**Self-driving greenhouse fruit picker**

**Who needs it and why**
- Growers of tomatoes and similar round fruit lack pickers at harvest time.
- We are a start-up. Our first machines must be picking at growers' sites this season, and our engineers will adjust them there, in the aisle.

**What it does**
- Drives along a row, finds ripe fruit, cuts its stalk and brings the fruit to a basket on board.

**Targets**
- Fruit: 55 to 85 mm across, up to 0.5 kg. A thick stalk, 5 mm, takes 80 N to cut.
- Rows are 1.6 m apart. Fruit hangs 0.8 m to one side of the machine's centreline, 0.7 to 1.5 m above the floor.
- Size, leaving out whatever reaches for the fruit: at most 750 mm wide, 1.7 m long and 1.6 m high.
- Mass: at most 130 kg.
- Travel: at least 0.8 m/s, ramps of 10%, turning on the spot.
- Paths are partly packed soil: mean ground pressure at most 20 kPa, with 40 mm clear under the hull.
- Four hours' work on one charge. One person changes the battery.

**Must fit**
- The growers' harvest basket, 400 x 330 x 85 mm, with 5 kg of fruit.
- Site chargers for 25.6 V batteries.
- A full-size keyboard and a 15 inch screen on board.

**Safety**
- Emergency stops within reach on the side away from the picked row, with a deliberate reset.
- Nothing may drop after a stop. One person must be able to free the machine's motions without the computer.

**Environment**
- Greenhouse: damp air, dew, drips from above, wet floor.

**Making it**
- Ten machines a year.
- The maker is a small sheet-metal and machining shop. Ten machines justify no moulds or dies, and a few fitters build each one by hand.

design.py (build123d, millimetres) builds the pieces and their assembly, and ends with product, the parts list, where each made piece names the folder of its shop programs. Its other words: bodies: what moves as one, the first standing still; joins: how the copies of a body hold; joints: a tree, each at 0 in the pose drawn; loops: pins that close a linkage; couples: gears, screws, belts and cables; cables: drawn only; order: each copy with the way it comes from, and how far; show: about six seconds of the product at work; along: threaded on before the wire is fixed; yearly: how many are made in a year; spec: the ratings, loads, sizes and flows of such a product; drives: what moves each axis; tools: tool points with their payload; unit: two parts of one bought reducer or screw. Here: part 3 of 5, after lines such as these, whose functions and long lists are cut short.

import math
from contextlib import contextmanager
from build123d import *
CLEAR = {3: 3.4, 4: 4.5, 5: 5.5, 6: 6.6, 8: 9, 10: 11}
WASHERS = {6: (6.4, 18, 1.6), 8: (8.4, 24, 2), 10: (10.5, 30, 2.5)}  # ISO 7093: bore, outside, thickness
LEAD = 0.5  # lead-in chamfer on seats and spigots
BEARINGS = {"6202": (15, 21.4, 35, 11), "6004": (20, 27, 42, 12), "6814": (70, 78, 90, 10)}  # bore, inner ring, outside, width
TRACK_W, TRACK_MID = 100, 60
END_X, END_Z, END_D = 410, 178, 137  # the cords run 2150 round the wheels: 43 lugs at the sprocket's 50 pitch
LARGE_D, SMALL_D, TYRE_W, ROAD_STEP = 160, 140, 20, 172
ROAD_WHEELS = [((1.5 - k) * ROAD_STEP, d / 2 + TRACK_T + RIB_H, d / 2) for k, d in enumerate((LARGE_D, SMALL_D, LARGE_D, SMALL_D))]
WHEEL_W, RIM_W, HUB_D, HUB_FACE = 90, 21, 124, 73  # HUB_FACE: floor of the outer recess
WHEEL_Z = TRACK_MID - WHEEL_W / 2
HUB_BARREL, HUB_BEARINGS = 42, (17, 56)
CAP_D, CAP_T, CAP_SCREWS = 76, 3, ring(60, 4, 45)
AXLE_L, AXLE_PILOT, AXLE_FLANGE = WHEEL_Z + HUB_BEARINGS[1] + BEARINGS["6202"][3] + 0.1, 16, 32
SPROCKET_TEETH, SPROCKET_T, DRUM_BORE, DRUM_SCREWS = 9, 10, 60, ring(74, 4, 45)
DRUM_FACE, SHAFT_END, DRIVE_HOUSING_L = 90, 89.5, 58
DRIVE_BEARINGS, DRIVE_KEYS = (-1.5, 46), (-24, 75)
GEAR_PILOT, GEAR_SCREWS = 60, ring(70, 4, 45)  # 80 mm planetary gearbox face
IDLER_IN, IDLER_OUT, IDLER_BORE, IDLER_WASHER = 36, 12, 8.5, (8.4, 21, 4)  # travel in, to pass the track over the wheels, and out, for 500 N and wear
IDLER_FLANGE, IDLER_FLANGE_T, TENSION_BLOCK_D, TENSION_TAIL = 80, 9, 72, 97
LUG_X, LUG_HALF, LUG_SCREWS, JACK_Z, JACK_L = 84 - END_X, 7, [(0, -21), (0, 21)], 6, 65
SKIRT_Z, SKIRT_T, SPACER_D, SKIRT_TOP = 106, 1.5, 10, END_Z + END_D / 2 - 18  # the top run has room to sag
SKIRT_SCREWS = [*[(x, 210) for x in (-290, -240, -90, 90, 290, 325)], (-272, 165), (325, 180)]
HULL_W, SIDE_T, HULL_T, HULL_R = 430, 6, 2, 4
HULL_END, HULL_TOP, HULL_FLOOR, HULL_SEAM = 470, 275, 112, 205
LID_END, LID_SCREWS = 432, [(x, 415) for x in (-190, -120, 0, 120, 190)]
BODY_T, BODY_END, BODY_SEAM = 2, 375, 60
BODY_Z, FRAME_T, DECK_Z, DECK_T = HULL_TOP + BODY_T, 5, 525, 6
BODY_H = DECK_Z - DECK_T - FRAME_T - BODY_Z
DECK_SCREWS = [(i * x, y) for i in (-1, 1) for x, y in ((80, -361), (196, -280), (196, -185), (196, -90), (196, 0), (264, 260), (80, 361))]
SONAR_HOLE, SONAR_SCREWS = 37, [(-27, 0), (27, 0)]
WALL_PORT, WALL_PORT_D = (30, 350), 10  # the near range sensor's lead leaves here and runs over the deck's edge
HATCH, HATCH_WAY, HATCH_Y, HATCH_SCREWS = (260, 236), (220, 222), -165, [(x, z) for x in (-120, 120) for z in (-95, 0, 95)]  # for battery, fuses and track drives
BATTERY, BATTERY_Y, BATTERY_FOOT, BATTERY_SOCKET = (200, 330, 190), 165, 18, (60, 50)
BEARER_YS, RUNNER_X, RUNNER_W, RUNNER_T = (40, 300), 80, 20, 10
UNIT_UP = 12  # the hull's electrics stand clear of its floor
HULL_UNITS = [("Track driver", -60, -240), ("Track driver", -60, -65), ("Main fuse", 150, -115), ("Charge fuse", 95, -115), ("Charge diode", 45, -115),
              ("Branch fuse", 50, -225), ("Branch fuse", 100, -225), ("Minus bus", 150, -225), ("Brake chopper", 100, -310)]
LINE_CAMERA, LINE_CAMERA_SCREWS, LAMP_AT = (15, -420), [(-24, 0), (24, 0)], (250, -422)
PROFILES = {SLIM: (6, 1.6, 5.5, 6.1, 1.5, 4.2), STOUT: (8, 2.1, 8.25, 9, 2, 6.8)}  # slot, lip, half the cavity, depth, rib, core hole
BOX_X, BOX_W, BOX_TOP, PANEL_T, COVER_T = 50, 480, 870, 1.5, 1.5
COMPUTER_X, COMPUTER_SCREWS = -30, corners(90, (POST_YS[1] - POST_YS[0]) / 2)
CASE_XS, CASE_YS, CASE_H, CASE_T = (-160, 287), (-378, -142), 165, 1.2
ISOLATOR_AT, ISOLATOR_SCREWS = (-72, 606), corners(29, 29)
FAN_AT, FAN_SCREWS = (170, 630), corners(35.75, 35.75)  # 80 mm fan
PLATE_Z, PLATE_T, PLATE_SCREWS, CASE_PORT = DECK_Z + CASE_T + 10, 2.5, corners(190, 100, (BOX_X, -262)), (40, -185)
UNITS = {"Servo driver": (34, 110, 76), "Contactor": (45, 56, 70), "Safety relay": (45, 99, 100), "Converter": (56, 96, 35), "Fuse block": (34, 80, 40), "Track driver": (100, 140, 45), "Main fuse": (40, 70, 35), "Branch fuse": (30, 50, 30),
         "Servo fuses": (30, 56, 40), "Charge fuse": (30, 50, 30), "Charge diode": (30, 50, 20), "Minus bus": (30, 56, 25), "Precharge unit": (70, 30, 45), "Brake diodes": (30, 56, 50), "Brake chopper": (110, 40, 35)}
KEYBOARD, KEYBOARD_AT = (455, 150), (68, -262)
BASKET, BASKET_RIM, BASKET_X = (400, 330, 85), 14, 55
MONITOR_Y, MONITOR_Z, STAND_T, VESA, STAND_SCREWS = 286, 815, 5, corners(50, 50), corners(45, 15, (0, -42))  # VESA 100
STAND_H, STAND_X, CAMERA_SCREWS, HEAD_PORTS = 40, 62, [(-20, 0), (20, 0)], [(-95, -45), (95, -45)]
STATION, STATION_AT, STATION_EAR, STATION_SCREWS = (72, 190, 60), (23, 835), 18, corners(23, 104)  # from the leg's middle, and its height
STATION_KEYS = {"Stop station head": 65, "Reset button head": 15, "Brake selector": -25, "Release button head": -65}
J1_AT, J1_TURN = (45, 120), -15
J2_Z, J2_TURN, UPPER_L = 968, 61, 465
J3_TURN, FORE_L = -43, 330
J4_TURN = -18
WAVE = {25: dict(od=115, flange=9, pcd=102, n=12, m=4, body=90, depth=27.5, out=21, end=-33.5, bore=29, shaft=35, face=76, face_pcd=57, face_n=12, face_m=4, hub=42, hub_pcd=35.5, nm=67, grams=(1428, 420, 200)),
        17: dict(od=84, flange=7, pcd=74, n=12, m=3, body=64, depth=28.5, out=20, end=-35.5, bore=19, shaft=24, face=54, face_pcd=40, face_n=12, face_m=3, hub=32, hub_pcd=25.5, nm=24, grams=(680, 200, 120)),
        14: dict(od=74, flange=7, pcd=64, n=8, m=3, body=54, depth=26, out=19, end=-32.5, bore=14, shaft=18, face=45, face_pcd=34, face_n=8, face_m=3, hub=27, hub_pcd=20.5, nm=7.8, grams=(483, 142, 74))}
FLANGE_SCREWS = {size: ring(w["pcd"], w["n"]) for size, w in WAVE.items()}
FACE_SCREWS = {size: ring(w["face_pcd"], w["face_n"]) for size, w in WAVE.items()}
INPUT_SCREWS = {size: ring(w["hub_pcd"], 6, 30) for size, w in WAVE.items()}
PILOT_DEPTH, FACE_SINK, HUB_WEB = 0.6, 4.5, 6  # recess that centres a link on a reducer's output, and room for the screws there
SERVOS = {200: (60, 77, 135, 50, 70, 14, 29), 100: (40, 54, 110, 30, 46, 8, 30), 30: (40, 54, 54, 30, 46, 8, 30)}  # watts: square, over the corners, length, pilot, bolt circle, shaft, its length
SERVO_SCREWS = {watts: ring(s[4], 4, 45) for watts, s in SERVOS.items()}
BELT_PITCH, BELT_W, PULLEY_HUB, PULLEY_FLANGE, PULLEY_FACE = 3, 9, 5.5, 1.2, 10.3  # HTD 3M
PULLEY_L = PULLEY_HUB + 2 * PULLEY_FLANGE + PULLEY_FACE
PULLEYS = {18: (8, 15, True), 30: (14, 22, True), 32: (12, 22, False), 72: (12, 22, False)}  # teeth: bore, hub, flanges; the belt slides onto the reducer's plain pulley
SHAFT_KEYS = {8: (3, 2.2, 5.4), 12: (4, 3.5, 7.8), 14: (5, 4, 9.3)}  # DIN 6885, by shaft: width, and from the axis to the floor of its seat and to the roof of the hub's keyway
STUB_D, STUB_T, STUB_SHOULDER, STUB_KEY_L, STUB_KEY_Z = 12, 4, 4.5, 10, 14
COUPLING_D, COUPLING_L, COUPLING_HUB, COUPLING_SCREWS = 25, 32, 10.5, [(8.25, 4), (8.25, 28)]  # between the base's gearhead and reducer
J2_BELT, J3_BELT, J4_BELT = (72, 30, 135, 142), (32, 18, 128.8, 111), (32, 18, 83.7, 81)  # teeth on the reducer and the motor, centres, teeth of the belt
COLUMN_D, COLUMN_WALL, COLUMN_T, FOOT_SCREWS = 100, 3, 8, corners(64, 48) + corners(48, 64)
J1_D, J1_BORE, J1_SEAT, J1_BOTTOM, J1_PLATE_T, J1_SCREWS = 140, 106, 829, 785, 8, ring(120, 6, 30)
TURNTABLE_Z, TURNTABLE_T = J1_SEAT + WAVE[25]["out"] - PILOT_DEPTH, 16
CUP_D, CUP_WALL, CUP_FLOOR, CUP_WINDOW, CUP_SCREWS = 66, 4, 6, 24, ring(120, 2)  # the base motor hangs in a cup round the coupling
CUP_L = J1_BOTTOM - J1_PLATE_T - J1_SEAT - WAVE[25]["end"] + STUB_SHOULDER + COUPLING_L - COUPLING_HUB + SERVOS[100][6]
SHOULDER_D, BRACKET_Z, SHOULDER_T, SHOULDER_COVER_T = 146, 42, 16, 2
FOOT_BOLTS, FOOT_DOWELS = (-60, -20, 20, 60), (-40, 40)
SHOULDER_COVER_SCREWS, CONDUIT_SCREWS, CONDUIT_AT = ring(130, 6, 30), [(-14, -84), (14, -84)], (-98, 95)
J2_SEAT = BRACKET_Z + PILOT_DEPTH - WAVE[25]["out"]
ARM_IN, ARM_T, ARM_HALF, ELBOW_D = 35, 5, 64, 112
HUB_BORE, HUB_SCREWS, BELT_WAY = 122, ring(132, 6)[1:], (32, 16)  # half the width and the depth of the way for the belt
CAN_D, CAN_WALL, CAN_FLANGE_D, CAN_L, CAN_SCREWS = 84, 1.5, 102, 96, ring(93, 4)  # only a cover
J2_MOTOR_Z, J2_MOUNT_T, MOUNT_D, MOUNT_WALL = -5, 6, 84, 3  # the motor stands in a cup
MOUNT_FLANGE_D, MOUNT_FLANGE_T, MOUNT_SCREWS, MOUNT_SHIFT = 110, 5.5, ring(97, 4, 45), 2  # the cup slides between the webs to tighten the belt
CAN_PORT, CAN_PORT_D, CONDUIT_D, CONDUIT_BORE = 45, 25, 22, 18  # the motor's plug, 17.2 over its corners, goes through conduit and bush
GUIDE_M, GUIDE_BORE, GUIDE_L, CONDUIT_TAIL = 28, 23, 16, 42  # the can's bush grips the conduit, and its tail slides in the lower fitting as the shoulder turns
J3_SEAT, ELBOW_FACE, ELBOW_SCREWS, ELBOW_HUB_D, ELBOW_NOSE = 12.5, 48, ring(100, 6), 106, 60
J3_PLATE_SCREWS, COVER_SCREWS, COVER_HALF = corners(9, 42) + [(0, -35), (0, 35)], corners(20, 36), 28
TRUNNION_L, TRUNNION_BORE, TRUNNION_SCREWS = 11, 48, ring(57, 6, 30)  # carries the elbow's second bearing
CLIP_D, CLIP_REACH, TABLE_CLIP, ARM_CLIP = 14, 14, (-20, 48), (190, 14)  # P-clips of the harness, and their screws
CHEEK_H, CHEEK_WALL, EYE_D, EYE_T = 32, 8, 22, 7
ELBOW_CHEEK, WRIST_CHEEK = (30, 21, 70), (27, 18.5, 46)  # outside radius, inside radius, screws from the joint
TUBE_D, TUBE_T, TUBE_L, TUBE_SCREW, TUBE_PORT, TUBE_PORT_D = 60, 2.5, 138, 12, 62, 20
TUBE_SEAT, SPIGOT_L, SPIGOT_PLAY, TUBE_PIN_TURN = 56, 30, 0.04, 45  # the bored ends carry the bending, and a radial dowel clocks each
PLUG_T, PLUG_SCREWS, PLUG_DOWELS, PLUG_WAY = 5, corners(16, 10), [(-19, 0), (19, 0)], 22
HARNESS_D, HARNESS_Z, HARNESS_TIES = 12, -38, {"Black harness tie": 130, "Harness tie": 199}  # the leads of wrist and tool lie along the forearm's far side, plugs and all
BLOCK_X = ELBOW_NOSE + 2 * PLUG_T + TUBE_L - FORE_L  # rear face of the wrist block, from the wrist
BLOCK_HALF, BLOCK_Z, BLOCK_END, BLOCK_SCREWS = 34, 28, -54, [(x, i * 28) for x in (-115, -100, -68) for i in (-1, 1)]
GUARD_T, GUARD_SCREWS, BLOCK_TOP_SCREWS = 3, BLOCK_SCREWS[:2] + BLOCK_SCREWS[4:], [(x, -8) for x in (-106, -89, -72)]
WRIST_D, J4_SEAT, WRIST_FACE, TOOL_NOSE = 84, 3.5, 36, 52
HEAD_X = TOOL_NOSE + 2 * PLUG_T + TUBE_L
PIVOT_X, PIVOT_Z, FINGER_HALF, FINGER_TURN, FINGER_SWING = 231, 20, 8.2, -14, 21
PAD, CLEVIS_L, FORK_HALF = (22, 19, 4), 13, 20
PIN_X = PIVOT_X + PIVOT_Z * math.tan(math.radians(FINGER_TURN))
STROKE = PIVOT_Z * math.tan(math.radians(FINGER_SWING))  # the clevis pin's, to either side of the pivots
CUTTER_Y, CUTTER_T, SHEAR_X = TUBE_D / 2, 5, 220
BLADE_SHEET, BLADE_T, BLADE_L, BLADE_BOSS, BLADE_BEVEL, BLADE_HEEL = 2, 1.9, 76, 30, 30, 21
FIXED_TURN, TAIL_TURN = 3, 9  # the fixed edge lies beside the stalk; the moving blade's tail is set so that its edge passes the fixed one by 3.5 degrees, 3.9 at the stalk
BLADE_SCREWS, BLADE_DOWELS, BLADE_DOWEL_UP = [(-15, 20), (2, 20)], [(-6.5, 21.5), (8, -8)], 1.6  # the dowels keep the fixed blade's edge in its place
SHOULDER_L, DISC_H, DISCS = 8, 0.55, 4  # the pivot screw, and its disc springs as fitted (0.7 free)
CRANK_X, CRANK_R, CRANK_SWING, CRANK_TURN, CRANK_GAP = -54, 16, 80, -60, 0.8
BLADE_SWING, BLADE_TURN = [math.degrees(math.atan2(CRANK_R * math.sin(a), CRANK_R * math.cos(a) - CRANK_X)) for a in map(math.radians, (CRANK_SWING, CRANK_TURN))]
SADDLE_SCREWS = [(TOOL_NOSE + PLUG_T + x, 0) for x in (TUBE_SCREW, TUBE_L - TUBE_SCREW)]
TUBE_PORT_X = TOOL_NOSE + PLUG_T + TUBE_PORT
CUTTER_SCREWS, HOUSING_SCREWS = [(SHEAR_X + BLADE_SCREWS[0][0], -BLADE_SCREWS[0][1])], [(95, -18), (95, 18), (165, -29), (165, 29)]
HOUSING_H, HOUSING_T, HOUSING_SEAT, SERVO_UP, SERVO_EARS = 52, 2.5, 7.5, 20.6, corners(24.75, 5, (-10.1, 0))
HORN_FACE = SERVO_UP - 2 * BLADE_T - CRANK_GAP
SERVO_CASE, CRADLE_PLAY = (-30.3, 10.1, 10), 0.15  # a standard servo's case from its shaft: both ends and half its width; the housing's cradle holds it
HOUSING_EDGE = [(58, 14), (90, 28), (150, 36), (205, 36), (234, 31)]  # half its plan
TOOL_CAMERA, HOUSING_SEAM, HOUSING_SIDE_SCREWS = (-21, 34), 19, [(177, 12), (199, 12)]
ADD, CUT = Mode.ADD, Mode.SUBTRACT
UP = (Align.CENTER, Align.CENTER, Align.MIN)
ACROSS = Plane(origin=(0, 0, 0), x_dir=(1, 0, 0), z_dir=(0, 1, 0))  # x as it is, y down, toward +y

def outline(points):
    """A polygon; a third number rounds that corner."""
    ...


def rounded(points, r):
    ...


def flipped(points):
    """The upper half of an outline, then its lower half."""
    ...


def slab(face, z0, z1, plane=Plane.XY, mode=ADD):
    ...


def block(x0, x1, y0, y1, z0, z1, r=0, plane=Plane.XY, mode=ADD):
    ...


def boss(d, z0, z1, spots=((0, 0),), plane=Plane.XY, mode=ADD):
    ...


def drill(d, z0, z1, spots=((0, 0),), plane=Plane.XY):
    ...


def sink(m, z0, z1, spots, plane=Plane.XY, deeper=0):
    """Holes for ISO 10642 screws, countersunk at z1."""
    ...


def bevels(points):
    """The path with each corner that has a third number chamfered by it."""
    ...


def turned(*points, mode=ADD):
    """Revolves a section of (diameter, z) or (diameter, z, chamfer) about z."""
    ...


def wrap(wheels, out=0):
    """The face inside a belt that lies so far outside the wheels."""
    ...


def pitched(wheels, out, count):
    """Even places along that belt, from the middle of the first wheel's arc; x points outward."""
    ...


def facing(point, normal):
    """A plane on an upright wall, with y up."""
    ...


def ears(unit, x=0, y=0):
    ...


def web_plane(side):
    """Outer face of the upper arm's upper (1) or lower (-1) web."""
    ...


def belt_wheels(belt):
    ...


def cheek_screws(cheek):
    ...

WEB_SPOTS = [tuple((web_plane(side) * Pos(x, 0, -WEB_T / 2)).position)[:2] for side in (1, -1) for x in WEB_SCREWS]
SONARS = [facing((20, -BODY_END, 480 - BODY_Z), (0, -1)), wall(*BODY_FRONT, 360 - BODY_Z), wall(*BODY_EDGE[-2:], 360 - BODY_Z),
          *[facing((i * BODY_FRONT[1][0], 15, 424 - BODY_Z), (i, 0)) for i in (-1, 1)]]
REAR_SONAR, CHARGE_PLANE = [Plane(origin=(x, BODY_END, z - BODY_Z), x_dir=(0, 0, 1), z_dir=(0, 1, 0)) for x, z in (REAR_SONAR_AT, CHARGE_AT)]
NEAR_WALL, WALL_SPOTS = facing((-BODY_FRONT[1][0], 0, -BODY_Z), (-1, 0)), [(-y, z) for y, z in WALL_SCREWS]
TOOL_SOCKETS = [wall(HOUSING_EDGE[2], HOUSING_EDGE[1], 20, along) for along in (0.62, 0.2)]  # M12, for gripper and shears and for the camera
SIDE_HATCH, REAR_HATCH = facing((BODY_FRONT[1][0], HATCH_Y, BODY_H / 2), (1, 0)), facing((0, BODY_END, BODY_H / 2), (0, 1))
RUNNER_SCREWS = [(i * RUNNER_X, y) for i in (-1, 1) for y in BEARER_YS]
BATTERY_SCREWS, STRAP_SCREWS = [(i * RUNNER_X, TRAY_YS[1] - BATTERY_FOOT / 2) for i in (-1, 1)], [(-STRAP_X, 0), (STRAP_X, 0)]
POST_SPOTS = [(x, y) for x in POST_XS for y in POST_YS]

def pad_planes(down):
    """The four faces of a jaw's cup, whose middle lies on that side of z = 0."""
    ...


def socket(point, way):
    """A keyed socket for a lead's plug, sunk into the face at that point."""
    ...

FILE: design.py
def make_servo_shaft(watts, keyed=True):
    shaft, length = SERVOS[watts][5:]
    width, floor, _ = SHAFT_KEYS[shaft]
    with BuildPart() as part:
        turned((0, -19.9), (shaft, -19.9), (shaft, length, LEAD), (0, length))
        if keyed:
            slab(wrap([(0, z, width / 2) for z in (length - 14, length - 4)]), -floor - width, -floor, Plane.YZ)
    return part.part


def make_pulley(teeth):
    bore, hub, flanged = PULLEYS[teeth]
    width, _, roof = SHAFT_KEYS[bore]
    r, flange = teeth * BELT_PITCH / math.tau - 0.38, PULLEY_FLANGE * flanged
    groove = outline(flipped([(r - 1.28, 0.55), (r - 0.5, 0.92), (r + 0.3, 1.1)]))
    with BuildPart() as part:
        with BuildSketch(Plane.XY.offset(PULLEY_HUB + flange)):
            Circle(r)
            with PolarLocations(0, teeth):
                add(groove, mode=CUT)
        extrude(amount=PULLEY_FACE + PULLEY_FLANGE - flange)
        for z in (PULLEY_HUB, PULLEY_L - flange) * flanged:
            boss(2 * r + 4, z, z + flange)
        boss(hub, 0, PULLEY_HUB)
        drill(bore + 0.03, 0, PULLEY_L)
        block(-roof, 0, -width / 2 - 0.005, width / 2 + 0.005, 0, PULLEY_L, mode=CUT)
        for plane in (Plane.YZ, Plane.XZ):
            drill(3, 0, hub / 2, [(0, PULLEY_HUB / 2)], plane)
    return part.part


def make_belt(belt):
    wheels = belt_wheels(belt)
    inside = [(place * Pos(x, y)).position for place in pitched(wheels, 0, belt[3]) for x, y in ((-0.4, -0.9), (-1.5, -0.45), (-1.5, 0.45), (-0.4, 0.9))]
    with BuildPart() as part:
        slab(Face(wrap(wheels, 0.8).outer_wire(), [Wire.make_polygon(inside)]), -BELT_W / 2, BELT_W / 2)
    return part.part


def make_hose_fitting():
    with BuildPart() as part:
        turned((GUIDE_BORE, -GUIDE_L, 1), (GUIDE_M, -GUIDE_L, 1), (GUIDE_M, 0), (GUIDE_M + 5, 0), (GUIDE_M + 5, 7, 1), (GUIDE_BORE, 7, 1.5))
    return part.part


def make_can_fitting():
    bore, mouth, lip = CONDUIT_BORE, CONDUIT_D - 1, -CAN_WALL - 2.2
    with BuildPart() as part:
        turned((bore, lip - 1.8), (CAN_PORT_D, lip - 1.8), (CAN_PORT_D + 1.4, lip), (CAN_PORT_D, lip), (CAN_PORT_D, 0), (31, 0, 1), (31, 5, 1), (27, 5), (27, 16, 1), (mouth, 16, 1), (mouth, 4), (bore, 4))
    return part.part


def make_p_clip():
    r = CLIP_D / 2 + 2.3
    with BuildPart() as part:
        boss(2 * r, -6, 6, [(0, r)], Plane.XZ)
        slab(outline([(0, -6), (CLIP_REACH + 6, -6, 4), (CLIP_REACH + 6, 6, 4), (0, 6)]), 0, 1.8)
        drill(CLIP_D, -6, 6, [(0, r)], Plane.XZ)
        drill(5.3, 0, 1.8, [(CLIP_REACH, 0)])
    return part.part


def make_tool_socket():
    with BuildPart() as part:
        turned((0, -9), (16, -9), (16, -3), (20, -3), (20, 0), (16, 0), (16, 10, 0.4), (12, 10), (12, 1), (8.4, 1), (8.4, 9.5), (0, 9.5))
        block(3.5, 4.5, -0.5, 0.5, 1, 10, mode=CUT)  # keyway
    return part.part


def make_actuator_case():
    with BuildPart() as part:
        turned((0, -92), (20, -92, 1), (20, 0, LEAD), (10, 0), (10, 9, LEAD), (6.1, 9), (6.1, -42), (0, -42))
    return part.part


def make_actuator_rod():
    with BuildPart() as part:
        turned((0, -40), (6, -40), (6, 0), (4, 0), (4, 5, 0.4), (0, 5))
    return part.part


def make_shear_servo():
    with BuildPart() as part:
        block(*SERVO_CASE[:2], -SERVO_CASE[2], SERVO_CASE[2], -26.7, 10, 1.5)
        block(-37.35, 17.15, -9.5, 9.5, 0, 2.5, 1.5)
        boss(13, 10, 11.6)
        drill(4.4, 0, 2.5, SERVO_EARS)
        drill(6, 4, 11.6)
    return part.part


def make_shear_horn():
    with BuildPart() as part:
        boss(5.9, 4.1, 12)
        slab(wrap([(0, 0, 7), (CRANK_R, 0, 4)]), 12, HORN_FACE)
        drill(3, 12, HORN_FACE, [(CRANK_R, 0)])
    return part.part


def make_tool_camera():
    with BuildPart() as part:
        turned((0, -30), (14, -30, 1), (14, 0, LEAD), (9, 0), (7, -1.5), (0, -1.5))
    return part.part


def make_mast_camera():
    with BuildPart() as part:
        block(-25, 25, 0, 50, -35, 45, 4, Plane.YZ)
        for d, x0, x1 in ((30, 45, 55), (40, 55, 75), (38, 75, 85), (42, 85, 120)):
            boss(d, x0, x1, [(0, 25)], Plane.YZ)
        drill(34, 116, 120, [(0, 25)], Plane.YZ)
        drill(4, 0, 8, CAMERA_SCREWS)
        socket((-35, 0, 25), (-1, 0, 0))
    return part.part


def make_line_camera():
    with BuildPart() as part:
        block(-32, 32, -34, 16, 0, 4, 8)
        block(-16, 16, -26, -20, -DECK_T, 0, 2)  # lip over the deck's edge, above the range sensor's beam
        slab(outline([(-36, 4), (-6, 4), (-24, 52), (-44, 52)]), -14, 14, Plane.YZ)
        with Locations((0, -38, 76)):
            Sphere(32)
        lens = Plane(origin=(0, -38, 76), z_dir=(0, -1, -0.6))
        boss(26, 0, 35, plane=lens)
        drill(16, 32, 35, plane=lens)
        drill(CLEAR[4], 0, 4, LINE_CAMERA_SCREWS)
    return part.part


def make_lamp():
    with BuildPart() as part:
        block(-31, 31, -12, 12, 0, 4, 4)
        block(-18, 18, -36, 10, 4, 36, 5)
        drill(24, 33, 36, [(0, 20)], Plane.XZ)
        drill(CLEAR[4], 0, 4, LINE_CAMERA_SCREWS)
    return part.part


def make_panel_unit(face):
    """A round range sensor or socket with two ears; face is the diameter of its sunk front."""
    with BuildPart() as part:
        slab(wrap([(x, y, 5) for x, y in SONAR_SCREWS]), 0, 3)
        turned((0, -22), (36, -22, 1), (36, 0), (45, 0), (45, 6, 1), (face, 6), (face, 4), (0, 4))
        drill(CLEAR[3], 0, 3, SONAR_SCREWS)
    return part.part


def make_stop_body():
    with BuildPart() as part:
        turned((0, -13), (22, -13), (22, 0), (29.5, 0), (29.5, 11, 1), (16.2, 11), (16.2, 1), (0, 1))
        block(-7, 7, -8, 8, -47, -13, 1)
    return part.part


def make_stop_head():
    with BuildPart() as part:
        turned((0, 6), (16, 6), (16, 20), (40, 20, 1), (40, 32), (30, 38), (0, 39))
    return part.part


def make_reset_head():
    with BuildPart() as part:
        turned((0, 6), (16, 6), (16, 16, 1), (0, 16))
    return part.part


def make_stop_station():
    w, l, h = STATION
    with BuildPart() as part:
        block(-w / 2, w / 2, -l / 2, l / 2, 0, h, 5)
        fillet(part.faces().sort_by(Axis.Z)[-1].edges(), 2)
        block(-w / 2, w / 2, -l / 2 - STATION_EAR, l / 2 + STATION_EAR, 0, 3, 5)
        boss(29.5, h, h + 11, [(0, y) for y in STATION_KEYS.values()])
        drill(16.2, h + 1, h + 11, [(0, y) for y in STATION_KEYS.values()])
        boss(20, l / 2, l / 2 + 16, [(0, h / 2)], Plane.XZ)  # cable gland
        drill(CLEAR[6], 0, 3, STATION_SCREWS)
    return part.part


def make_selector():
    with BuildPart() as part:
        turned((0, 1.1), (16, 1.1), (16, 11.2), (24, 11.2), (24, 15, 1), (0, 15))
        block(-4, 4, -12, 14, 14, 27, 3)
    return part.part


def make_isolator_plate():
    with BuildPart() as part:
        block(-40, 40, -40, 40, 0, 8, 5)
        sink(4, 0, 8, ISOLATOR_SCREWS)
        drill(8.1, 0, 8)
    return part.part


def make_isolator_body():
    with BuildPart() as part:
        block(-35, 35, -35, 35, -CASE_T - 62, -CASE_T, 4)
        drill(4, -CASE_T - 12, 0, ISOLATOR_SCREWS)
        drill(8.1, -20, 0)
    return part.part


def make_isolator_knob():
    with BuildPart() as part:
        turned((0, -19.9), (8, -19.9), (8, 8.2), (66, 8.2), (64, 24, 2), (54, 24), (50, 17), (0, 17))
        block(-7, 7, -33, 28, 16, 40, 5)
    return part.part


def make_unit(name):
    # Drivers, contactors, relay, converter and fuse holders are closed units with two ears, ribs and a step for their terminals
    w, l, h = UNITS[name]
    with BuildPart() as part:
        block(-w / 2, w / 2, -l / 2, l / 2, 0, h, 2)
        block(-min(w / 2, 14), min(w / 2, 14), -l / 2 - 12, l / 2 + 12, 0, 3, 2)
        block(-w / 2, w / 2, l / 4, l / 2, h - 10, h, mode=CUT)
        with Locations((0, -l / 8, h)):
            with GridLocations(7, 1, int(w / 7) - 1, 1):
                Box(2.5, l / 2, 5, mode=CUT)
        drill(CLEAR[4], 0, 3, ears(name))
        if l > 60:
            socket((0, 0.36 * l, h - 10), (0, 0, 1))
    return part.part


def make_battery():
    (w, l, h), (sx, sz) = BATTERY, BATTERY_SOCKET
    with BuildPart() as part:
        block(-w / 2, w / 2, -l / 2, l / 2, 0, h, 8)
        block(8 - w / 2, w / 2 - 8, l / 2, l / 2 + BATTERY_FOOT, 0, 3)
        drill(CLEAR[5], 0, 3, [(x, y - BATTERY_Y) for x, y in BATTERY_SCREWS])
        block(-62, 62, l / 2 - 10, l / 2 + 39, 100, 118, 10)  # handle
        block(-50, 50, l / 2, l / 2 + 29, 100, 118, 5, mode=CUT)
        for i in (-1, 1):  # hand holds
            block(-55, 55, h - 55, h - 25, i * w / 2 - 20, i * w / 2 + 20, 10, Plane.YZ, CUT)
        slab(outline(bevels([(sx - 18, sz - 8), (sx + 18, sz - 8), (sx + 18, sz + 8, 4), (sx - 18, sz + 8)])), -l / 2, 15 - l / 2, Plane.XZ, CUT)  # shrouded two-pole socket
    return part.part


def make_fan():
    with BuildPart() as part:
        block(-40, 40, -40, 40, 0, 25, 4)
        drill(76, 0, 25)
        boss(34, 0, 23)
        with Locations((0, 0, 12)):
            with PolarLocations(27, 7):
                Box(24, 1.5, 20, rotation=(45, 0, 0))
        drill(CLEAR[4], 0, 25, FAN_SCREWS)
    return part.part


def make_computer():
    with BuildPart() as part:
        block(-120, 120, -110, 110, 0, 66, 4)
        block(-105, 105, -140, 140, 0, 2, 4)
        with Locations((0, 0, 66)):
            with GridLocations(12, 1, 18, 1):
                Box(6, 220, 20, mode=CUT)
        drill(CLEAR[5], 0, 2, COMPUTER_SCREWS)
        for x, i, z in ((-100, 1, 45), (-50, 1, 45), (100, 1, 45), (45, -1, 25), (90, -1, 25)):
            socket((x, i * 110, z), (0, i, 0))
    return part.part

def make_monitor():
    with BuildPart() as part:
        block(-130, 130, -100, 100, 0, 20, 15)
        block(-190, 190, -150, 150, 20, 44, 6)
        block(-170, 170, -128, 132, 42, 44, mode=CUT)
        drill(4, 0, 9, VESA)
    return part.part


def make_keyboard():
    length, depth = KEYBOARD
    keys = [(19 * (k - 11) + 6 * (k > 14) + 6 * (k > 17) - 6, 19 * (row - 2.5)) for k in range(22) for row in range(6)]
    with BuildPart() as part:
        block(-length / 2, length / 2, -depth / 2, depth / 2, 0, 20, 8)
        chamfer(part.faces().sort_by(Axis.Z)[-1].edges(), 3)
        with Locations(*[(x + 6, y, 20) for x, y in keys]):
            Box(15, 15, 6, align=UP)
    return part.part


def make_basket():
    x, y, depth = BASKET
    low = BASKET_RIM - depth
    with BuildPart() as part:
        block(-x / 2, x / 2, -y / 2, y / 2, 0, BASKET_RIM, 36)
        fillet(part.faces().sort_by(Axis.Z)[-1].edges(), 7)
        for skin, mode in ((0, ADD), (2, CUT)):
            loft([Pos(0, 0, z) * outline(rounded([(i * (x / 2 - out - skin), j * (y / 2 - out - skin)) for i, j in ((1, 1), (-1, 1), (-1, -1), (1, -1))], 24 - skin))
                  for z, out in ((low + skin, 40), (BASKET_RIM, 14))], mode=mode)
        for plane, count in ((Plane.XZ, 13), (Plane.YZ, 10)):  # mesh
            with BuildSketch(plane):
                with Locations((0, -34)):
                    with GridLocations(22, 11, count, 5):
                        Rectangle(16, 5)
            extrude(amount=x, both=True, mode=CUT)
    return part.part


# Layout: where each copy lies, which body carries it, what joins it, and the way it comes in
# Screws in the running gear, the arm and the tool go in with medium thread locker; pressed bearing rings also get retaining compound

PLACES, BODIES, JOINS, BENCHES = {}, {"frame": []}, [], [[]]
FLIP, HERE = Rot(180, 0, 0), Location()
OUT, IN = (0, 0, 1), (0, 0, -1)


def at(place, x=0, y=0, z=0):
    return [round(v, 3) for v in (place * Pos(x, y, z)).position]


def toward(place, way=OUT):
    return [round(v, 6) for v in (place * Pos(*way)).position - place.position]


def lay(name, body, place, **joins):
    PLACES.setdefault(name, []).append(place)
    copy = f"{name}-{len(PLACES[name])}"
    BODIES.setdefault(body, []).append(copy)
    JOINS.extend([copy, other, how] for how, others in joins.items() for other in ([others] if isinstance(others, str) else others))
    return copy


def put(copies, place=HERE, way=OUT, travel=60):
    """One step of the order: along a way, along a list of moves, or wound or tied in place."""
    how = {"in_place": way} if isinstance(way, str) else {"path": [toward(place, move) for move in way]} if isinstance(way, list) else {"from": toward(place, way), "travel": travel}
    BENCHES[-1].append({"put": copies, **how})
    return copies


def fit(name, body, place, way=OUT, travel=60, **joins):
    return put([lay(name, body, place, **joins)], place, way, travel)[0]


def several(name, body, place, spots, z=0, way=OUT, travel=60, **joins):
    return put([lay(name, body, place * Pos(x, y, z), **joins) for x, y in spots], place, way, travel)


def screws(kind, m, length, body, place, spots=((0, 0),), z=0, under=False):
    """Screws whose heads bear at z, on top or from under."""
    place = place * Pos(0, 0, z)
    return put([lay(f"{kind} screw M{m}x{length}", body, place * Pos(x, y) * (FLIP if under else HERE)) for x, y in spots], place, IN if under else OUT, length + 2)


@contextmanager
def bench(name, place=HERE, way=OUT, travel=60):
    """What is built aside and then fitted as one."""
    BENCHES.append([])
    yield
    steps = BENCHES.pop()
    BENCHES[-1].append({"group": name, "steps": steps})
    put([f"@{name}"], place, way, travel)


def bearing(size, place, inner, outer, way, **joins):
    return put([lay(f"Bearing {size} inner ring", inner, place), lay(f"Bearing {size} outer ring", outer, place, **joins)], place, way, 40)


def hammer_nuts(size, place, spots, slide):
    """Nuts in the slot that runs along x under z = 0; they slide in from its end."""
    for x, y in sorted(spots, key=lambda spot: spot[0] * slide):
        fit(f"Hammer nut {size}", "frame", place * Pos(x, y, -PROFILES[size][1]), (math.copysign(1, slide), 0, 0), abs(slide - x) + 10)


def clinch_nuts(m, sheet, place, spots, z=0, under=False):
    """Pressed into the sheet's face at z, on top or from under."""
    put([lay(f"Clinch nut M{m}", "frame", place * Pos(x, y, z) * (FLIP if under else HERE), press=sheet) for x, y in spots], place, IN if under else OUT, 5)


def standing(x, y, z, normal):
    """On the face of an upright profile, with x up."""
    return Plane(origin=(x, y, z), x_dir=OUT, z_dir=(*normal, 0)).location


JOINTS, COUPLES, ON_INPUT = [], [], {}


def hinge(name, on, place, **more):
    JOINTS.append({"name": name, "type": "hinge", "on": on, "moves": name, "at": at(place), "axis": toward(place), **more})


# Hull and running gear
NEAR = Plane(origin=(-HULL_W / 2, 0, 0), x_dir=(0, -1, 0), z_dir=(-1, 0, 0)).location
SIDES = {"near": NEAR, "far": Rot(0, 0, 180) * NEAR}
floor, noses = fit("Hull floor", "frame", HERE), []
clinch_nuts(4, floor, HERE, [spot for unit in HULL_UNITS for spot in ears(*unit)], HULL_FLOOR, True)
for turn in (0, 180):
    with bench(f"nose at {turn}"):
        noses.append(fit("Hull nose", "frame", Rot(0, 0, turn), weld=floor))
        clinch_nuts(5, noses[-1], Rot(0, 0, turn), LID_SCREWS, HULL_TOP - HULL_T, True)
hull_sides = [fit("Hull side", "frame", frame, weld=[floor, *noses]) for frame in SIDES.values()]
BEARERS = [Pos(0, y, HULL_TOP) for y in BEARER_YS]
for place, spots in zip(BEARERS, (STRAP_SCREWS, [])):
    with bench(f"bearer at {place.position.Y:g}"):
        clinch_nuts(5, fit("Battery bearer", "frame", place, weld=hull_sides), place, [(-RUNNER_X, 0), (RUNNER_X, 0), *spots], -BODY_T, True)


def wheel(name, place, tyre, cap):
    hub_at = place * Pos(0, 0, WHEEL_Z)
    with bench(name, place, travel=WHEEL_W):
        hub = fit("Wheel hub", name, hub_at)
        for z, way in zip(HUB_BEARINGS, (IN, OUT)):
            bearing("6202", hub_at * Pos(0, 0, z), "frame", name, way, press=hub)
        tyres = [fit(tyre, name, hub_at * Pos(0, 0, z), way, 25, glue=hub) for z, way in ((1, IN), (WHEEL_W - 1 - TYRE_W, OUT))]
    if cap == "Idler cap":
        fit("Idler washer", "frame", place * Pos(0, 0, AXLE_L))
        screws("Cap", 8, 110, "frame", place, z=AXLE_L + IDLER_WASHER[2])
    else:
        fit("Washer M6", "frame", place * Pos(0, 0, AXLE_L))
        screws("Button", 6, 12, "frame", place, z=AXLE_L + WASHERS[6][2])
    fit(cap, name, hub_at * Pos(0, 0, HUB_FACE))
    screws("Button", 4, 8, name, hub_at, CAP_SCREWS, HUB_FACE + CAP_T)
    hinge(name, "frame", place * Pos(0, 0, TRACK_MID))
    return tyres[1]


for frame in SIDES.values():
    idler = frame * Pos(-END_X, END_Z)
    lug = frame * Pos(LUG_X, END_Z, 2 * JACK_Z)
    fit("Tension lug", "frame", lug)
    screws("Cap", 5, 16, "frame", lug, LUG_SCREWS, -2 * JACK_Z - SIDE_T, True)
    fit("Idler axle", "frame", idler)
    fit("Tension block", "frame", idler * Pos(0, 0, -SIDE_T), [(0, 0, -10), (220, 0, 0), (0, 160, 0)])
    fit("Jack screw", "frame", idler * Pos(IDLER_FLANGE / 2 + JACK_L, 0, JACK_Z) * Rot(0, 90, 0), travel=JACK_L)
TRACK_DRIVES = []
for side, frame in SIDES.items():
    drive, idler, sprocket = frame * Pos(END_X, END_Z), frame * Pos(-END_X, END_Z), f"{side} sprocket"
    face = drive * Pos(0, 0, -SIDE_T)
    motor = put([lay("Track motor", "frame", face), lay("Track motor output", sprocket, face)], drive, [(0, 0, -10), (-200, 0, 0), (0, 160, 0)])
    with bench(f"{side} drive", drive, travel=60):
        housing = fit("Drive housing", "frame", drive)
        bearing("6004", drive * Pos(0, 0, DRIVE_BEARINGS[0]), sprocket, "frame", IN, press=housing)
        fit("Bearing sleeve", sprocket, drive * Pos(0, 0, DRIVE_BEARINGS[0] + BEARINGS["6004"][3]))
        bearing("6004", drive * Pos(0, 0, DRIVE_BEARINGS[1]), sprocket, "frame", OUT, press=housing)
        shaft = fit("Drive shaft", sprocket, drive, IN, 110)
        put([lay("Key", sprocket, drive * Pos(0, 0, z), press=shaft) for z in DRIVE_KEYS], drive, (1, 0, 0), 10)
    screws("Cap", 6, 25, "frame", drive, GEAR_SCREWS, 8)
    with bench(f"{side} drum", drive, travel=90):
        fit("Outer drum", sprocket, drive)
        teeth = fit("Sprocket", sprocket, drive * Pos(0, 0, TRACK_MID - SPROCKET_T / 2), IN)
        fit("Inner drum", sprocket, drive, IN)
        screws("Cap", 5, 45, sprocket, drive, DRUM_SCREWS, DRUM_FACE)
    fit("Washer M8", sprocket, drive * Pos(0, 0, DRUM_FACE))
    screws("Button", 8, 20, sprocket, drive, z=DRUM_FACE + WASHERS[8][2])
    hinge(sprocket, "frame", drive * Pos(0, 0, TRACK_MID))
    rollers = {}
    for k, (x, y, r) in enumerate(ROAD_WHEELS):
        place, z = frame * Pos(x, y), -SIDE_T - WASHERS[10][2]
        fit("Axle", "frame", place)
        fit("Washer M10", "frame", place * Pos(0, 0, z), IN, 10)
        screws("Cap", 10, 25, "frame", place, z=z, under=True)
        name = f"{side} wheel {k + 1}"
        rollers[name] = wheel(name, place, "Large tyre" if 2 * r == LARGE_D else "Small tyre", "Hub cap")
    rollers[f"{side} idler"] = wheel(f"{side} idler", idler, "Idler tyre", "Idler cap")
    track = fit("Track", "frame", frame * Pos(0, 0, TRACK_MID), "wound")
    several("Skirt spacer", "frame", frame, SKIRT_SCREWS, travel=SKIRT_Z + 10)
    for x, y in SKIRT_SCREWS:
        fit("Cap screw M5x16", "frame", frame * Pos(x, y, -SIDE_T) * FLIP, [(0, 0, 24), (math.copysign(170, x) - x, 0, 0), (0, -130, 0)])
    fit("Skirt", "frame", frame * Pos(0, 0, SKIRT_Z))
    screws("Button", 5, 12, "frame", frame, SKIRT_SCREWS, SKIRT_Z + SKIRT_T)
    COUPLES += [{"follows": name, "drive": sprocket, "between": [tyre, teeth], "belt": track} for name, tyre in rollers.items()]
    TRACK_DRIVES.append({"joint": sprocket, "by": motor, "rated": 25, "peak": 60, "speed": 816, "brake": True})


def electrics(units, z, up=0):
    for name, x, y in units:
        if up:
            several("Unit spacer", "frame", Pos(x, y, z), ears(name), travel=200)
        fit(name, "frame", Pos(x, y, z + up), travel=200)
        screws("Cap", 4, 8 + up, "frame", Pos(x, y, z + up), ears(name), 3)


electrics(HULL_UNITS, HULL_FLOOR + HULL_T, UNIT_UP)
TRAY = Pos(0, 0, HULL_TOP)
with bench("tray"):
    clinch_nuts(5, fit("Battery tray", "frame", TRAY), TRAY, BATTERY_SCREWS, 0, True)
several("Battery runner", "frame", TRAY, [(-RUNNER_X, 0), (RUNNER_X, 0)], BODY_T)
screws("Sunk", 5, 16, "frame", TRAY, RUNNER_SCREWS, BODY_T + RUNNER_T - 0.5)
fit("Battery strap", "frame", BEARERS[0])
screws("Cap", 5, 10, "frame", BEARERS[0], STRAP_SCREWS, BODY_T)

# Body and deck
BODY, DECK = Pos(0, 0, BODY_Z), Pos(0, 0, DECK_Z)


def body_wall(name, sockets, hatch, weld, spots=()):
    with bench(name.lower()):
        sheet = fit(name, "frame", BODY, weld=weld)
        for plane in sockets:
            clinch_nuts(3, sheet, BODY * plane.location, SONAR_SCREWS, -BODY_T, True)
        clinch_nuts(4, sheet, BODY * hatch.location, HATCH_SCREWS, -BODY_T, True)
        if spots:
            clinch_nuts(4, sheet, BODY * NEAR_WALL.location, spots, -BODY_T, True)
    return sheet


with bench("body", travel=120):
    lid = fit("Hull lid", "frame", Pos(0, 0, HULL_TOP))
    front = body_wall("Front wall", SONARS, SIDE_HATCH, lid, WALL_SPOTS)
    rear = body_wall("Rear wall", [REAR_SONAR, CHARGE_PLANE], REAR_HATCH, [lid, front])
    fit("Body frame", "frame", BODY * Pos(0, 0, BODY_H), weld=[front, rear])
    fit("Front label", "frame", facing((0, -BODY_END, BODY_Z + 2), (0, -1)).location, glue=front)
    fit("Side label", "frame", BODY, (-1, 0, 0), glue=rear)
    for name, plane in [*[("Range sensor", plane) for plane in (*SONARS, REAR_SONAR)], ("Charge socket", CHARGE_PLANE)]:
        fit(name, "frame", BODY * plane.location, travel=30)
        screws("Button", 3, 8, "frame", BODY * plane.location, SONAR_SCREWS, 3)
    screws("Button", 4, 6, "frame", BODY * NEAR_WALL.location, WALL_SPOTS)
    fit("Wall grommet", "frame", BODY * NEAR_WALL.location * Pos(-WALL_PORT[0], WALL_PORT[1]), travel=10, snap=front)
screws("Button", 5, 8, "frame", BODY, [(x, i * y) for x, y in LID_SCREWS for i in (-1, 1)])
with bench("deck"):
    several("Port grommet", "frame", DECK, [J1_AT, CASE_PORT], travel=15, snap=fit("Deck", "frame", DECK))
    put([lay("Box post", "frame", DECK * Pos(x, y) * Rot(0, 0, 180 * (x < BOX_X))) for x, y in POST_SPOTS])
    screws("Cap", 5, 20, "frame", DECK, POST_SPOTS, -DECK_T, True)
screws("Sunk", 5, 12, "frame", DECK, DECK_SCREWS)
for name, (x, y) in (("Line camera", LINE_CAMERA), ("Lamp", LAMP_AT)):
    fit(name, "frame", DECK * Pos(x, y))
    screws("Button", 4, 10, "frame", DECK * Pos(x, y), LINE_CAMERA_SCREWS, 4)

# Arm
J1 = Pos(*J1_AT)
TURRET = J1 * Rot(0, 0, J1_TURN)
SHOULDER = TURRET * Pos(0, 0, J2_Z) * Rot(90, 0, 0)
UPPER = SHOULDER * Rot(0, 0, J2_TURN)
ELBOW = UPPER * Pos(UPPER_L, 0)
FORE = ELBOW * Rot(0, 0, J3_TURN)
WRIST = FORE * Pos(FORE_L, 0)
TOOL = WRIST * Rot(0, 0, J4_TURN)
ALONG = Plane.YZ.location


def reducer(size, place, housing, output, turn, shaft, axis, teeth=0):
    """A strain wave unit with a keyed pulley or a coupling on its input end; place is its seat, with z toward its output, which stands at that turn."""
    w, end, rotor = WAVE[size], place * Pos(0, 0, WAVE[size]["end"]) * FLIP, f"{axis} input"
    with bench(f"{axis} reducer", place, travel=100):
        parts = put([lay(f"Reducer {size} {name}", body, place * Rot(0, 0, angle)) for name, body, angle in (("housing", housing, 0), ("output", output, turn), ("input", rotor, 0))])
        pin, on_pin = fit(shaft, rotor, end), end * Pos(0, 0, STUB_SHOULDER)
        screws("Sunk", 3, 8, rotor, end, INPUT_SCREWS[size], STUB_T)
        if teeth:
            fit("Stub key", rotor, end * Pos(0, 0, STUB_KEY_Z) * Rot(0, 0, 180), (1, 0, 0), 10, press=pin)
            ON_INPUT[rotor] = fit(f"Pulley {teeth}", rotor, on_pin, travel=40)
            set_screws(teeth, rotor, on_pin)
        else:
            ON_INPUT[rotor] = fit("Coupling", rotor, on_pin, travel=40, clamp=pin)
            coupling_screw(rotor, end, 0)
    screws("Cap", w["m"], 20 if w["m"] == 4 else 16, housing, place, FLANGE_SCREWS[size], w["flange"])
    hinge(rotor, housing, end * FLIP)
    return parts, end


def servo(watts, place, body, rotor, travel, kind="Servo"):
    return put([lay(f"{kind} {watts} W", body, place), lay(f"{kind} {watts} W shaft", rotor, place)], place, IN, travel)


def set_screws(teeth, rotor, place):
    """The key carries the torque; these keep the pulley in its place and take up the play."""
    for plane in (Plane.YZ, Plane.XZ):
        screws("Set", 3, 4, rotor, place * Pos(0, 0, PULLEY_HUB / 2) * plane.location, z=PULLEYS[teeth][0] / 2 + 4)


def coupling_screw(rotor, end, k):
    x, z = COUPLING_SCREWS[k]
    screws("Cap", 3, 12, rotor, end * Pos(x, 0, STUB_SHOULDER + z) * ACROSS.location, z=4)


def belt_stage(belt, axis, body, end, turn, motor):
    """The motor lies at that angle from the x of the reducer's input end. Its flanged pulley takes the belt, and the two slide on together, the belt over the plain pulley."""
    place = end * Pos(0, 0, STUB_SHOULDER + PULLEY_HUB + PULLEY_FLANGE + PULLEY_FACE / 2) * Rot(0, 0, turn)
    with bench(f"{axis} belt", end, travel=40):
        small = fit(f"Pulley {belt[1]}", f"{axis} motor", motor)
        loop = fit(f"{axis.capitalize()} belt", body, place, "wound")
    set_screws(belt[1], f"{axis} motor", motor)
    hinge(f"{axis} motor", body, place * Pos(belt[2], 0) * FLIP)
    COUPLES.append({"follows": f"{axis} motor", "drive": f"{axis} input", "between": [small, ON_INPUT[f"{axis} input"]], "belt": loop})


def belt_cheek(name, belt, sizes, body, end, length):
    with bench(name.lower(), end):
        several("Cheek plug", body, end, [(0, 0), (-belt[2], 0)], CHEEK_H - EYE_T, glue=fit(name, body, end))
    screws("Cap", 4, length, body, end, cheek_screws(sizes), CHEEK_H)


def tube_screws(body, place, x, plug, turn=0):
    """The dowel that clocks a tube on its plug, and the screws that keep it there; the turned tube's upper ones come with the cutter plate."""
    fit("Dowel 3x6", body, place * Pos(x, 0) * Rot(turn + TUBE_PIN_TURN - 90, 0, 0) * Pos(0, 0, TUBE_D / 2 - 6), travel=10, press=plug)
    for angle in range(turn, 360, 90):
        screws("Button", 3, 6, body, place * Pos(x, 0) * Rot(angle - 90, 0, 0), z=TUBE_D / 2)


def plug(body, place, x, way):
    """A tube plug on the face at x, its spigot pointing that way."""
    place = place * Pos(x, 0) * Rot(0, 0, 90 - 90 * way) * ALONG
    with bench(f"{body} plug at {x:g}", place, travel=100):
        copy = fit("Tube plug", body, place)
        several("Dowel 4x10", body, place, PLUG_DOWELS, PLUG_T - 10, IN, 10, press=copy)
    screws("Cap", 4, 12, body, place, PLUG_SCREWS, PLUG_T)
    return copy


def p_clip(body, place, length):
    fit("P-clip", body, place, travel=20)
    screws("Button", 5, length, body, place, [(CLIP_REACH, 0)], 1.8)


# The controller keeps the arm out of the mast, hoods, box and monitor, which stand inside these ranges, and off the aisle side, where the buttons are
hinge("base", "frame", J1 * Pos(0, 0, TURNTABLE_Z), range=[-170 - J1_TURN, 170 - J1_TURN])
hinge("shoulder", "base", SHOULDER, range=[-J2_TURN, 150 - J2_TURN])
hinge("elbow", "shoulder", ELBOW, range=[-135 - J3_TURN, 135 - J3_TURN])
hinge("wrist", "elbow", WRIST, range=[-100 - J4_TURN, 100 - J4_TURN])

base_plate = J1 * Pos(0, 0, J1_BOTTOM - J1_PLATE_T)
with bench("column"):
    foot = fit("Column foot", "frame", J1 * DECK)
    tube = fit("Column tube", "frame", J1 * DECK * Pos(0, 0, COLUMN_T), weld=foot)
    fit("Column ring", "frame", base_plate * Pos(0, 0, -COLUMN_T), weld=tube)
    with bench("base joint", travel=220):
        fit("Base housing", "frame", J1 * Pos(0, 0, J1_SEAT))
        base_unit, end = reducer(25, J1 * Pos(0, 0, J1_SEAT), "frame", "base", J1_TURN, "Motor hub", "base")
        with bench("base motor", way=IN):
            fit("Base motor plate", "frame", base_plate)
            base_motor = servo(100, base_plate * Pos(0, 0, -CUP_L), "frame", "base input", 40, "Geared servo")
            screws("Cap", 4, 12, "frame", base_plate, SERVO_SCREWS[100], CUP_FLOOR - CUP_L)
        screws("Sunk", 4, 16, "frame", base_plate, CUP_SCREWS, 0.2, True)
        coupling_screw("base input", end, 1)
        JOINS.append([ON_INPUT["base input"], base_motor[1], "clamp"])
    for x, y in J1_SCREWS:
        fit("Cap screw M6x30", "frame", base_plate * Pos(x, y, -COLUMN_T) * FLIP, [(0, 0, 32), (x, -y, 0)])
screws("Cap", 6, 16, "frame", J1 * DECK, FOOT_SCREWS, COLUMN_T)

table, bracket_line = TURRET * Pos(0, 0, TURNTABLE_Z), -BRACKET_Z - SHOULDER_T / 2
with bench("turret"):
    turntable = fit("Turntable", "base", table)
    several("Dowel 5x20", "base", table, [(x, bracket_line) for x in FOOT_DOWELS], TURNTABLE_T - 10, press=turntable)
    fit("Shoulder bracket", "base", SHOULDER * Pos(0, 0, BRACKET_Z), (0, 1, 0))
    screws("Cap", 6, 20, "base", table, [(x, bracket_line) for x in FOOT_BOLTS], 6.5, True)
screws("Cap", 4, 16, "base", table, FACE_SCREWS[25], TURNTABLE_T - FACE_SINK)
TABLE_HOLD = table * Pos(*TABLE_CLIP, TURNTABLE_T) * Rot(0, 0, -90) * Pos(-CLIP_REACH, 0)
p_clip("base", TABLE_HOLD, 8)

plate, elbow_motor_at = ARM_IN + ARM_T, UPPER * Pos(UPPER_L - J3_BELT[2], 0)
with bench("upper arm", UPPER, IN, 20):
    fit("Shoulder hub", "shoulder", UPPER)
    shoulder_unit, shoulder_end = reducer(25, UPPER * Pos(0, 0, J2_SEAT), "shoulder", "base", -J2_TURN, "Shoulder stub", "shoulder", J2_BELT[0])
    fit("Near plate", "shoulder", UPPER)
    screws("Sunk", 4, 12, "shoulder", UPPER, HUB_SCREWS, plate)
    for side in (1, -1):
        fit("Arm web", "shoulder", UPPER * web_plane(side))
    screws("Sunk", 3, 12, "shoulder", UPPER, WEB_SPOTS, plate)
    can = UPPER * Pos(J2_BELT[2], 0)
    with bench("shoulder motor", can, IN, 180):
        fit("Motor mount", "shoulder", can * Pos(0, 0, J2_MOTOR_Z - J2_MOUNT_T))
        shoulder_motor = servo(200, can * Pos(0, 0, J2_MOTOR_Z) * FLIP, "shoulder", "shoulder motor", 80)
        screws("Cap", 4, 12, "shoulder", can, SERVO_SCREWS[200], J2_MOTOR_Z - J2_MOUNT_T, True)
    screws("Cap", 4, 10, "shoulder", can, MOUNT_SCREWS, ARM_IN - MOUNT_FLANGE_T, True)  # tightened once the belt is taut
    motor_can = fit("Motor can", "shoulder", can * Pos(0, 0, plate), travel=110)
    screws("Cap", 4, 8, "shoulder", can, CAN_SCREWS, plate + 4)
    CAN_FITTING = can * Pos(-CAN_D / 2, 0, plate + CAN_PORT) * Rot(0, -90, 0)
    fit("Can fitting", "shoulder", CAN_FITTING, travel=12, snap=motor_can)
    belt_stage(J2_BELT, "shoulder", "shoulder", shoulder_end, 0, shoulder_end * Pos(J2_BELT[2], 0, STUB_SHOULDER))
    fit("Elbow flange", "shoulder", ELBOW)
    screws("Cap", 4, 12, "shoulder", ELBOW, ELBOW_SCREWS, ELBOW_FACE)
    elbow_unit, elbow_end = reducer(17, ELBOW * Pos(0, 0, J3_SEAT) * FLIP, "shoulder", "elbow", -J3_TURN, "Elbow stub", "elbow", J3_BELT[0])
    with bench("elbow motor", UPPER, travel=130):
        fit("Elbow motor plate", "shoulder", elbow_motor_at * Pos(0, 0, plate))
        elbow_motor = servo(100, elbow_motor_at * Pos(0, 0, plate), "shoulder", "elbow motor", 40)
        screws("Sunk", 4, 12, "shoulder", elbow_motor_at, SERVO_SCREWS[100], ELBOW_FACE)
    screws("Cap", 4, 12, "shoulder", elbow_motor_at, J3_PLATE_SCREWS, ELBOW_FACE)
    belt_stage(J3_BELT, "elbow", "shoulder", elbow_end, 180, elbow_motor_at * Pos(0, 0, ELBOW_FACE + STUB_SHOULDER))
    belt_cheek("Elbow cheek", J3_BELT, ELBOW_CHEEK, "shoulder", elbow_end, 45)
screws("Cap", 4, 16, "base", SHOULDER, FACE_SCREWS[25], BRACKET_Z + SHOULDER_T - FACE_SINK)
fit("Shoulder cover", "base", SHOULDER * Pos(0, 0, BRACKET_Z + SHOULDER_T), travel=10)
screws("Button", 4, 8, "base", SHOULDER, SHOULDER_COVER_SCREWS, BRACKET_Z + SHOULDER_T + SHOULDER_COVER_T)
fit("Conduit bracket", "base", SHOULDER)
screws("Button", 4, 8, "base", SHOULDER, CONDUIT_SCREWS, BRACKET_Z + SHOULDER_T + 2)
HOSE_FITTING = SHOULDER * Pos(0, CONDUIT_AT[0] + 2, CONDUIT_AT[1]) * Rot(-90, 0, 0)
fit("Hose fitting", "base", HOSE_FITTING, travel=50)
fit("Hose fitting nut", "base", HOSE_FITTING * Pos(0, 0, -2 - 3), IN, 50)

wrist_motor_at = WRIST * Pos(-J4_BELT[2], 0, BLOCK_Z)
with bench("forearm", FORE, IN, 80):
    elbow_hub = fit("Elbow hub", "elbow", FORE)
    bearing("6814", FORE * Pos(0, 0, 2 - ARM_IN), "shoulder", "elbow", IN, press=elbow_hub)
    root = plug("elbow", FORE, ELBOW_NOSE, 1)
    forearm = fit("Arm tube", "elbow", FORE * Pos(ELBOW_NOSE + PLUG_T, 0) * ALONG)
    tube_screws("elbow", FORE, ELBOW_NOSE + PLUG_T + TUBE_SCREW, root)
    with bench("wrist block", WRIST, (1, 0, 0)):
        fit("Wrist block", "elbow", WRIST)
        tip = plug("elbow", WRIST, BLOCK_X, -1)
        fit("Wrist arm", "elbow", WRIST)
        screws("Sunk", 4, 16, "elbow", WRIST, BLOCK_SCREWS, WRIST_FACE)
        screws("Cap", 3, 5, "elbow", WRIST * ACROSS.location, BLOCK_TOP_SCREWS, BLOCK_HALF)
        wrist_motor = servo(30, wrist_motor_at, "elbow", "wrist motor", 100)
        screws("Cap", 4, 8, "elbow", WRIST * Pos(-J4_BELT[2], 0), SERVO_SCREWS[30], WRIST_FACE - 4.3)
        wrist_unit, wrist_end = reducer(14, WRIST * Pos(0, 0, J4_SEAT) * FLIP, "elbow", "wrist", -J4_TURN, "Wrist stub", "wrist", J4_BELT[0])
        belt_stage(J4_BELT, "wrist", "elbow", wrist_end, 180, WRIST * Pos(-J4_BELT[2], 0, WRIST_FACE + STUB_SHOULDER))
        belt_cheek("Wrist cheek", J4_BELT, WRIST_CHEEK, "elbow", wrist_end, 40)
    tube_screws("elbow", WRIST, BLOCK_X - PLUG_T - TUBE_SCREW, tip)
screws("Cap", 3, 10, "elbow", FORE, FACE_SCREWS[17], J3_SEAT - WAVE[17]["out"] - HUB_WEB, True)
fit("Elbow trunnion", "shoulder", ELBOW * Pos(0, 0, -ARM_IN), IN, 20)
fit("Far plate", "shoulder", UPPER, IN)
screws("Sunk", 4, 12, "shoulder", UPPER, HUB_SCREWS, -plate, True)
screws("Sunk", 3, 12, "shoulder", UPPER, WEB_SPOTS, -plate, True)
screws("Button", 3, 12, "shoulder", ELBOW, TRUNNION_SCREWS, -plate, True)  # tightened last
ARM_HOLD = UPPER * Pos(*ARM_CLIP, -plate) * FLIP * Rot(0, 0, -90) * Pos(-CLIP_REACH, 0)
p_clip("shoulder", ARM_HOLD, 6)
cover_at = elbow_motor_at * Pos(0, 0, -plate) * FLIP
fit("Motor cover", "shoulder", cover_at)
screws("Cap", 3, 10, "shoulder", cover_at, COVER_SCREWS, 5)
for name, x in HARNESS_TIES.items():
    fit(name, "elbow", FORE * Pos(x, 0) * ALONG, "tied", tie=forearm)

# Gripper and shears
SADDLE = TOOL * ACROSS.location * Pos(0, 0, CUTTER_Y)
SHEARS = SADDLE * Pos(SHEAR_X, 0, CUTTER_T)
HORN = SHEARS * Pos(CRANK_X, 0, SERVO_UP) * Rot(0, 0, 180 + CRANK_TURN) * FLIP
PIN = TOOL * Pos(PIN_X, 0)
SOCKET_SEATS = [SADDLE * Pos(0, 0, CUTTER_T) * plane.location * Pos(0, 0, -HOUSING_T) for plane in TOOL_SOCKETS]
FINGERS = {f"{side} finger": TOOL * Pos(PIVOT_X, 0, i * PIVOT_Z) * Rot(90 * i, 0, 0) for side, i in (("near", 1), ("far", -1))}

with bench("tool", TOOL, IN, 70):
    fit("Tool hub", "wrist", TOOL)
    root = plug("wrist", TOOL, TOOL_NOSE, 1)
    tube = fit("Tool tube", "wrist", TOOL * Rot(90, 0, 0) * Pos(TOOL_NOSE + PLUG_T, 0) * ALONG)
    fit("Tube grommet", "wrist", SADDLE * Pos(TUBE_PORT_X, 0), travel=10, snap=tube)
    tube_screws("wrist", TOOL, TOOL_NOSE + PLUG_T + TUBE_SCREW, root, 90)
    with bench("gripper", TOOL, (1, 0, 0), 110):
        head = fit("Gripper head", "wrist", TOOL * Pos(HEAD_X, 0))
        tip = plug("wrist", TOOL, HEAD_X, -1)
        actuator = put([lay("Actuator", "wrist", TOOL * Pos(HEAD_X, 0) * ALONG), lay("Actuator rod", "grip", PIN * Pos(-CLEVIS_L, 0) * ALONG)], TOOL, (-1, 0, 0))
        fit("Clevis", "grip", PIN, (1, 0, 0))
        for (name, pivot), piece, down in zip(FINGERS.items(), ("Finger", "Far finger"), (1, -1)):
            place = pivot * Rot(0, 0, FINGER_TURN)
            with bench(name, pivot, (1, 0, 0)):
                jaw = fit(piece, name, place)
                for plane in pad_planes(down):
                    fit("Finger pad", name, place * plane.location, travel=5, glue=jaw)
            fit("Dowel 4x40", "wrist", pivot * Pos(0, 0, -FORK_HALF), travel=45, press=head)
            hinge(name, "wrist", pivot, range=[-FINGER_SWING - FINGER_TURN, FINGER_SWING - FINGER_TURN])
        fit("Clevis pin", "grip", PIN * ACROSS.location * Pos(0, 0, -8), IN, 40)
    tube_screws("wrist", TOOL, HEAD_X - PLUG_T - TUBE_SCREW, tip, 90)
    with bench("cutter plate", SADDLE):
        several("Dowel 3x6", "wrist", SHEARS, BLADE_DOWELS, BLADE_DOWEL_UP - 6, travel=10, press=fit("Cutter plate", "wrist", SADDLE))
    screws("Sunk", 3, 12, "wrist", SADDLE, SADDLE_SCREWS, CUTTER_T)
    screws("Sunk", 4, 12, "wrist", SADDLE, CUTTER_SCREWS, CUTTER_T)
    fit("Fixed blade", "wrist", SHEARS * Pos(0, 0, BLADE_T) * Rot(0, 0, FIXED_TURN))
    for spot, length in zip(BLADE_SCREWS, (16, 6)):
        screws("Button", 4, length, "wrist", SHEARS, [spot], BLADE_T)
    fit("Moving blade", "blade", SHEARS * Pos(0, 0, BLADE_T) * Rot(0, 0, BLADE_TURN - TAIL_TURN))
    stack = SHEARS * Pos(0, 0, 2 * BLADE_T + 1)  # the springs press the blades together with 155 N
    fit("Plain washer", "wrist", stack * Pos(0, 0, -1))
    for k in range(DISCS):
        fit("Disc spring", "wrist", stack * Pos(0, 0, (k + k % 2) * DISC_H) * (FLIP if k % 2 else HERE), IN if k % 2 else OUT)
    fit("Plain washer", "wrist", stack * Pos(0, 0, DISCS * DISC_H))
    fit("Pivot screw", "wrist", SHEARS)  # its shoulder goes through both blades; it is only run down, and the nut locks it
    fit("Pivot nut", "wrist", SADDLE * Pos(SHEAR_X, 0) * FLIP, [(0, 0, 4), (30, 0, 0)])
    with bench("shear drive", SADDLE):
        hood = fit("Tool housing", "wrist", SADDLE * Pos(0, 0, CUTTER_T))
        fit("Tool camera", "wrist", SADDLE * Pos(HOUSING_EDGE[-1][0], TOOL_CAMERA[0], CUTTER_T + TOOL_CAMERA[1]) * ALONG, glue=hood)
        for name, place in zip(("Tool socket", "Camera socket"), SOCKET_SEATS):
            fit(name, "wrist", place, [(0, 0, -11), (0, -35, 0)])
            fit("Socket nut", "wrist", place * Pos(0, 0, HOUSING_T), travel=10)
        several("Tapping screw", "wrist", SADDLE * Pos(0, 0, CUTTER_T) * Plane.XZ.location, HOUSING_SIDE_SCREWS, HOUSING_EDGE[2][1], travel=12)
        hung = SHEARS * Pos(CRANK_X, 0, SERVO_UP) * FLIP
        shear_servo = put([lay("Shear servo", "wrist", hung * Rot(0, 0, 180)), lay("Shear servo horn", "shears", HORN)], hung)
        several("Tapping screw", "wrist", hung * Rot(0, 0, 180), SERVO_EARS, 2.5, travel=30)
        screws("Cap", 3, 5, "shears", HORN, [(CRANK_R, 0)], HORN_FACE)  # its head is the crank pin
    screws("Cap", 3, 12, "wrist", SADDLE, HOUSING_SCREWS, CUTTER_T + HOUSING_SEAT)
screws("Cap", 3, 10, "wrist", TOOL, FACE_SCREWS[14], J4_SEAT - WAVE[14]["out"] - HUB_WEB, True)
fit("Wrist guard", "elbow", WRIST, IN)
screws("Button", 4, 10, "elbow", WRIST, GUARD_SCREWS, -BLOCK_Z - GUARD_T, True)
hinge("shears", "wrist", SHEARS * Pos(CRANK_X, 0), range=[-CRANK_SWING - CRANK_TURN, CRANK_SWING - CRANK_TURN])
hinge("blade", "wrist", SHEARS, range=[round(i * (BLADE_SWING + 0.05) - BLADE_TURN, 1) for i in (-1, 1)])
JOINTS.append({"name": "grip", "type": "slide", "on": "wrist", "moves": "grip", "at": at(PIN), "axis": toward(TOOL, (1, 0, 0)), "range": [round(PIVOT_X + i * STROKE - PIN_X, 2) for i in (-1, 1)]})

# Control case
ISOLATOR, FAN = facing((ISOLATOR_AT[0], CASE_YS[0], ISOLATOR_AT[1]), (0, -1)).location, facing((FAN_AT[0], CASE_YS[1], FAN_AT[1]), (0, 1)).location
case = fit("Case base", "frame", DECK, travel=320)
several("Spacer M5", "frame", DECK, PLATE_SCREWS, CASE_T, travel=320)
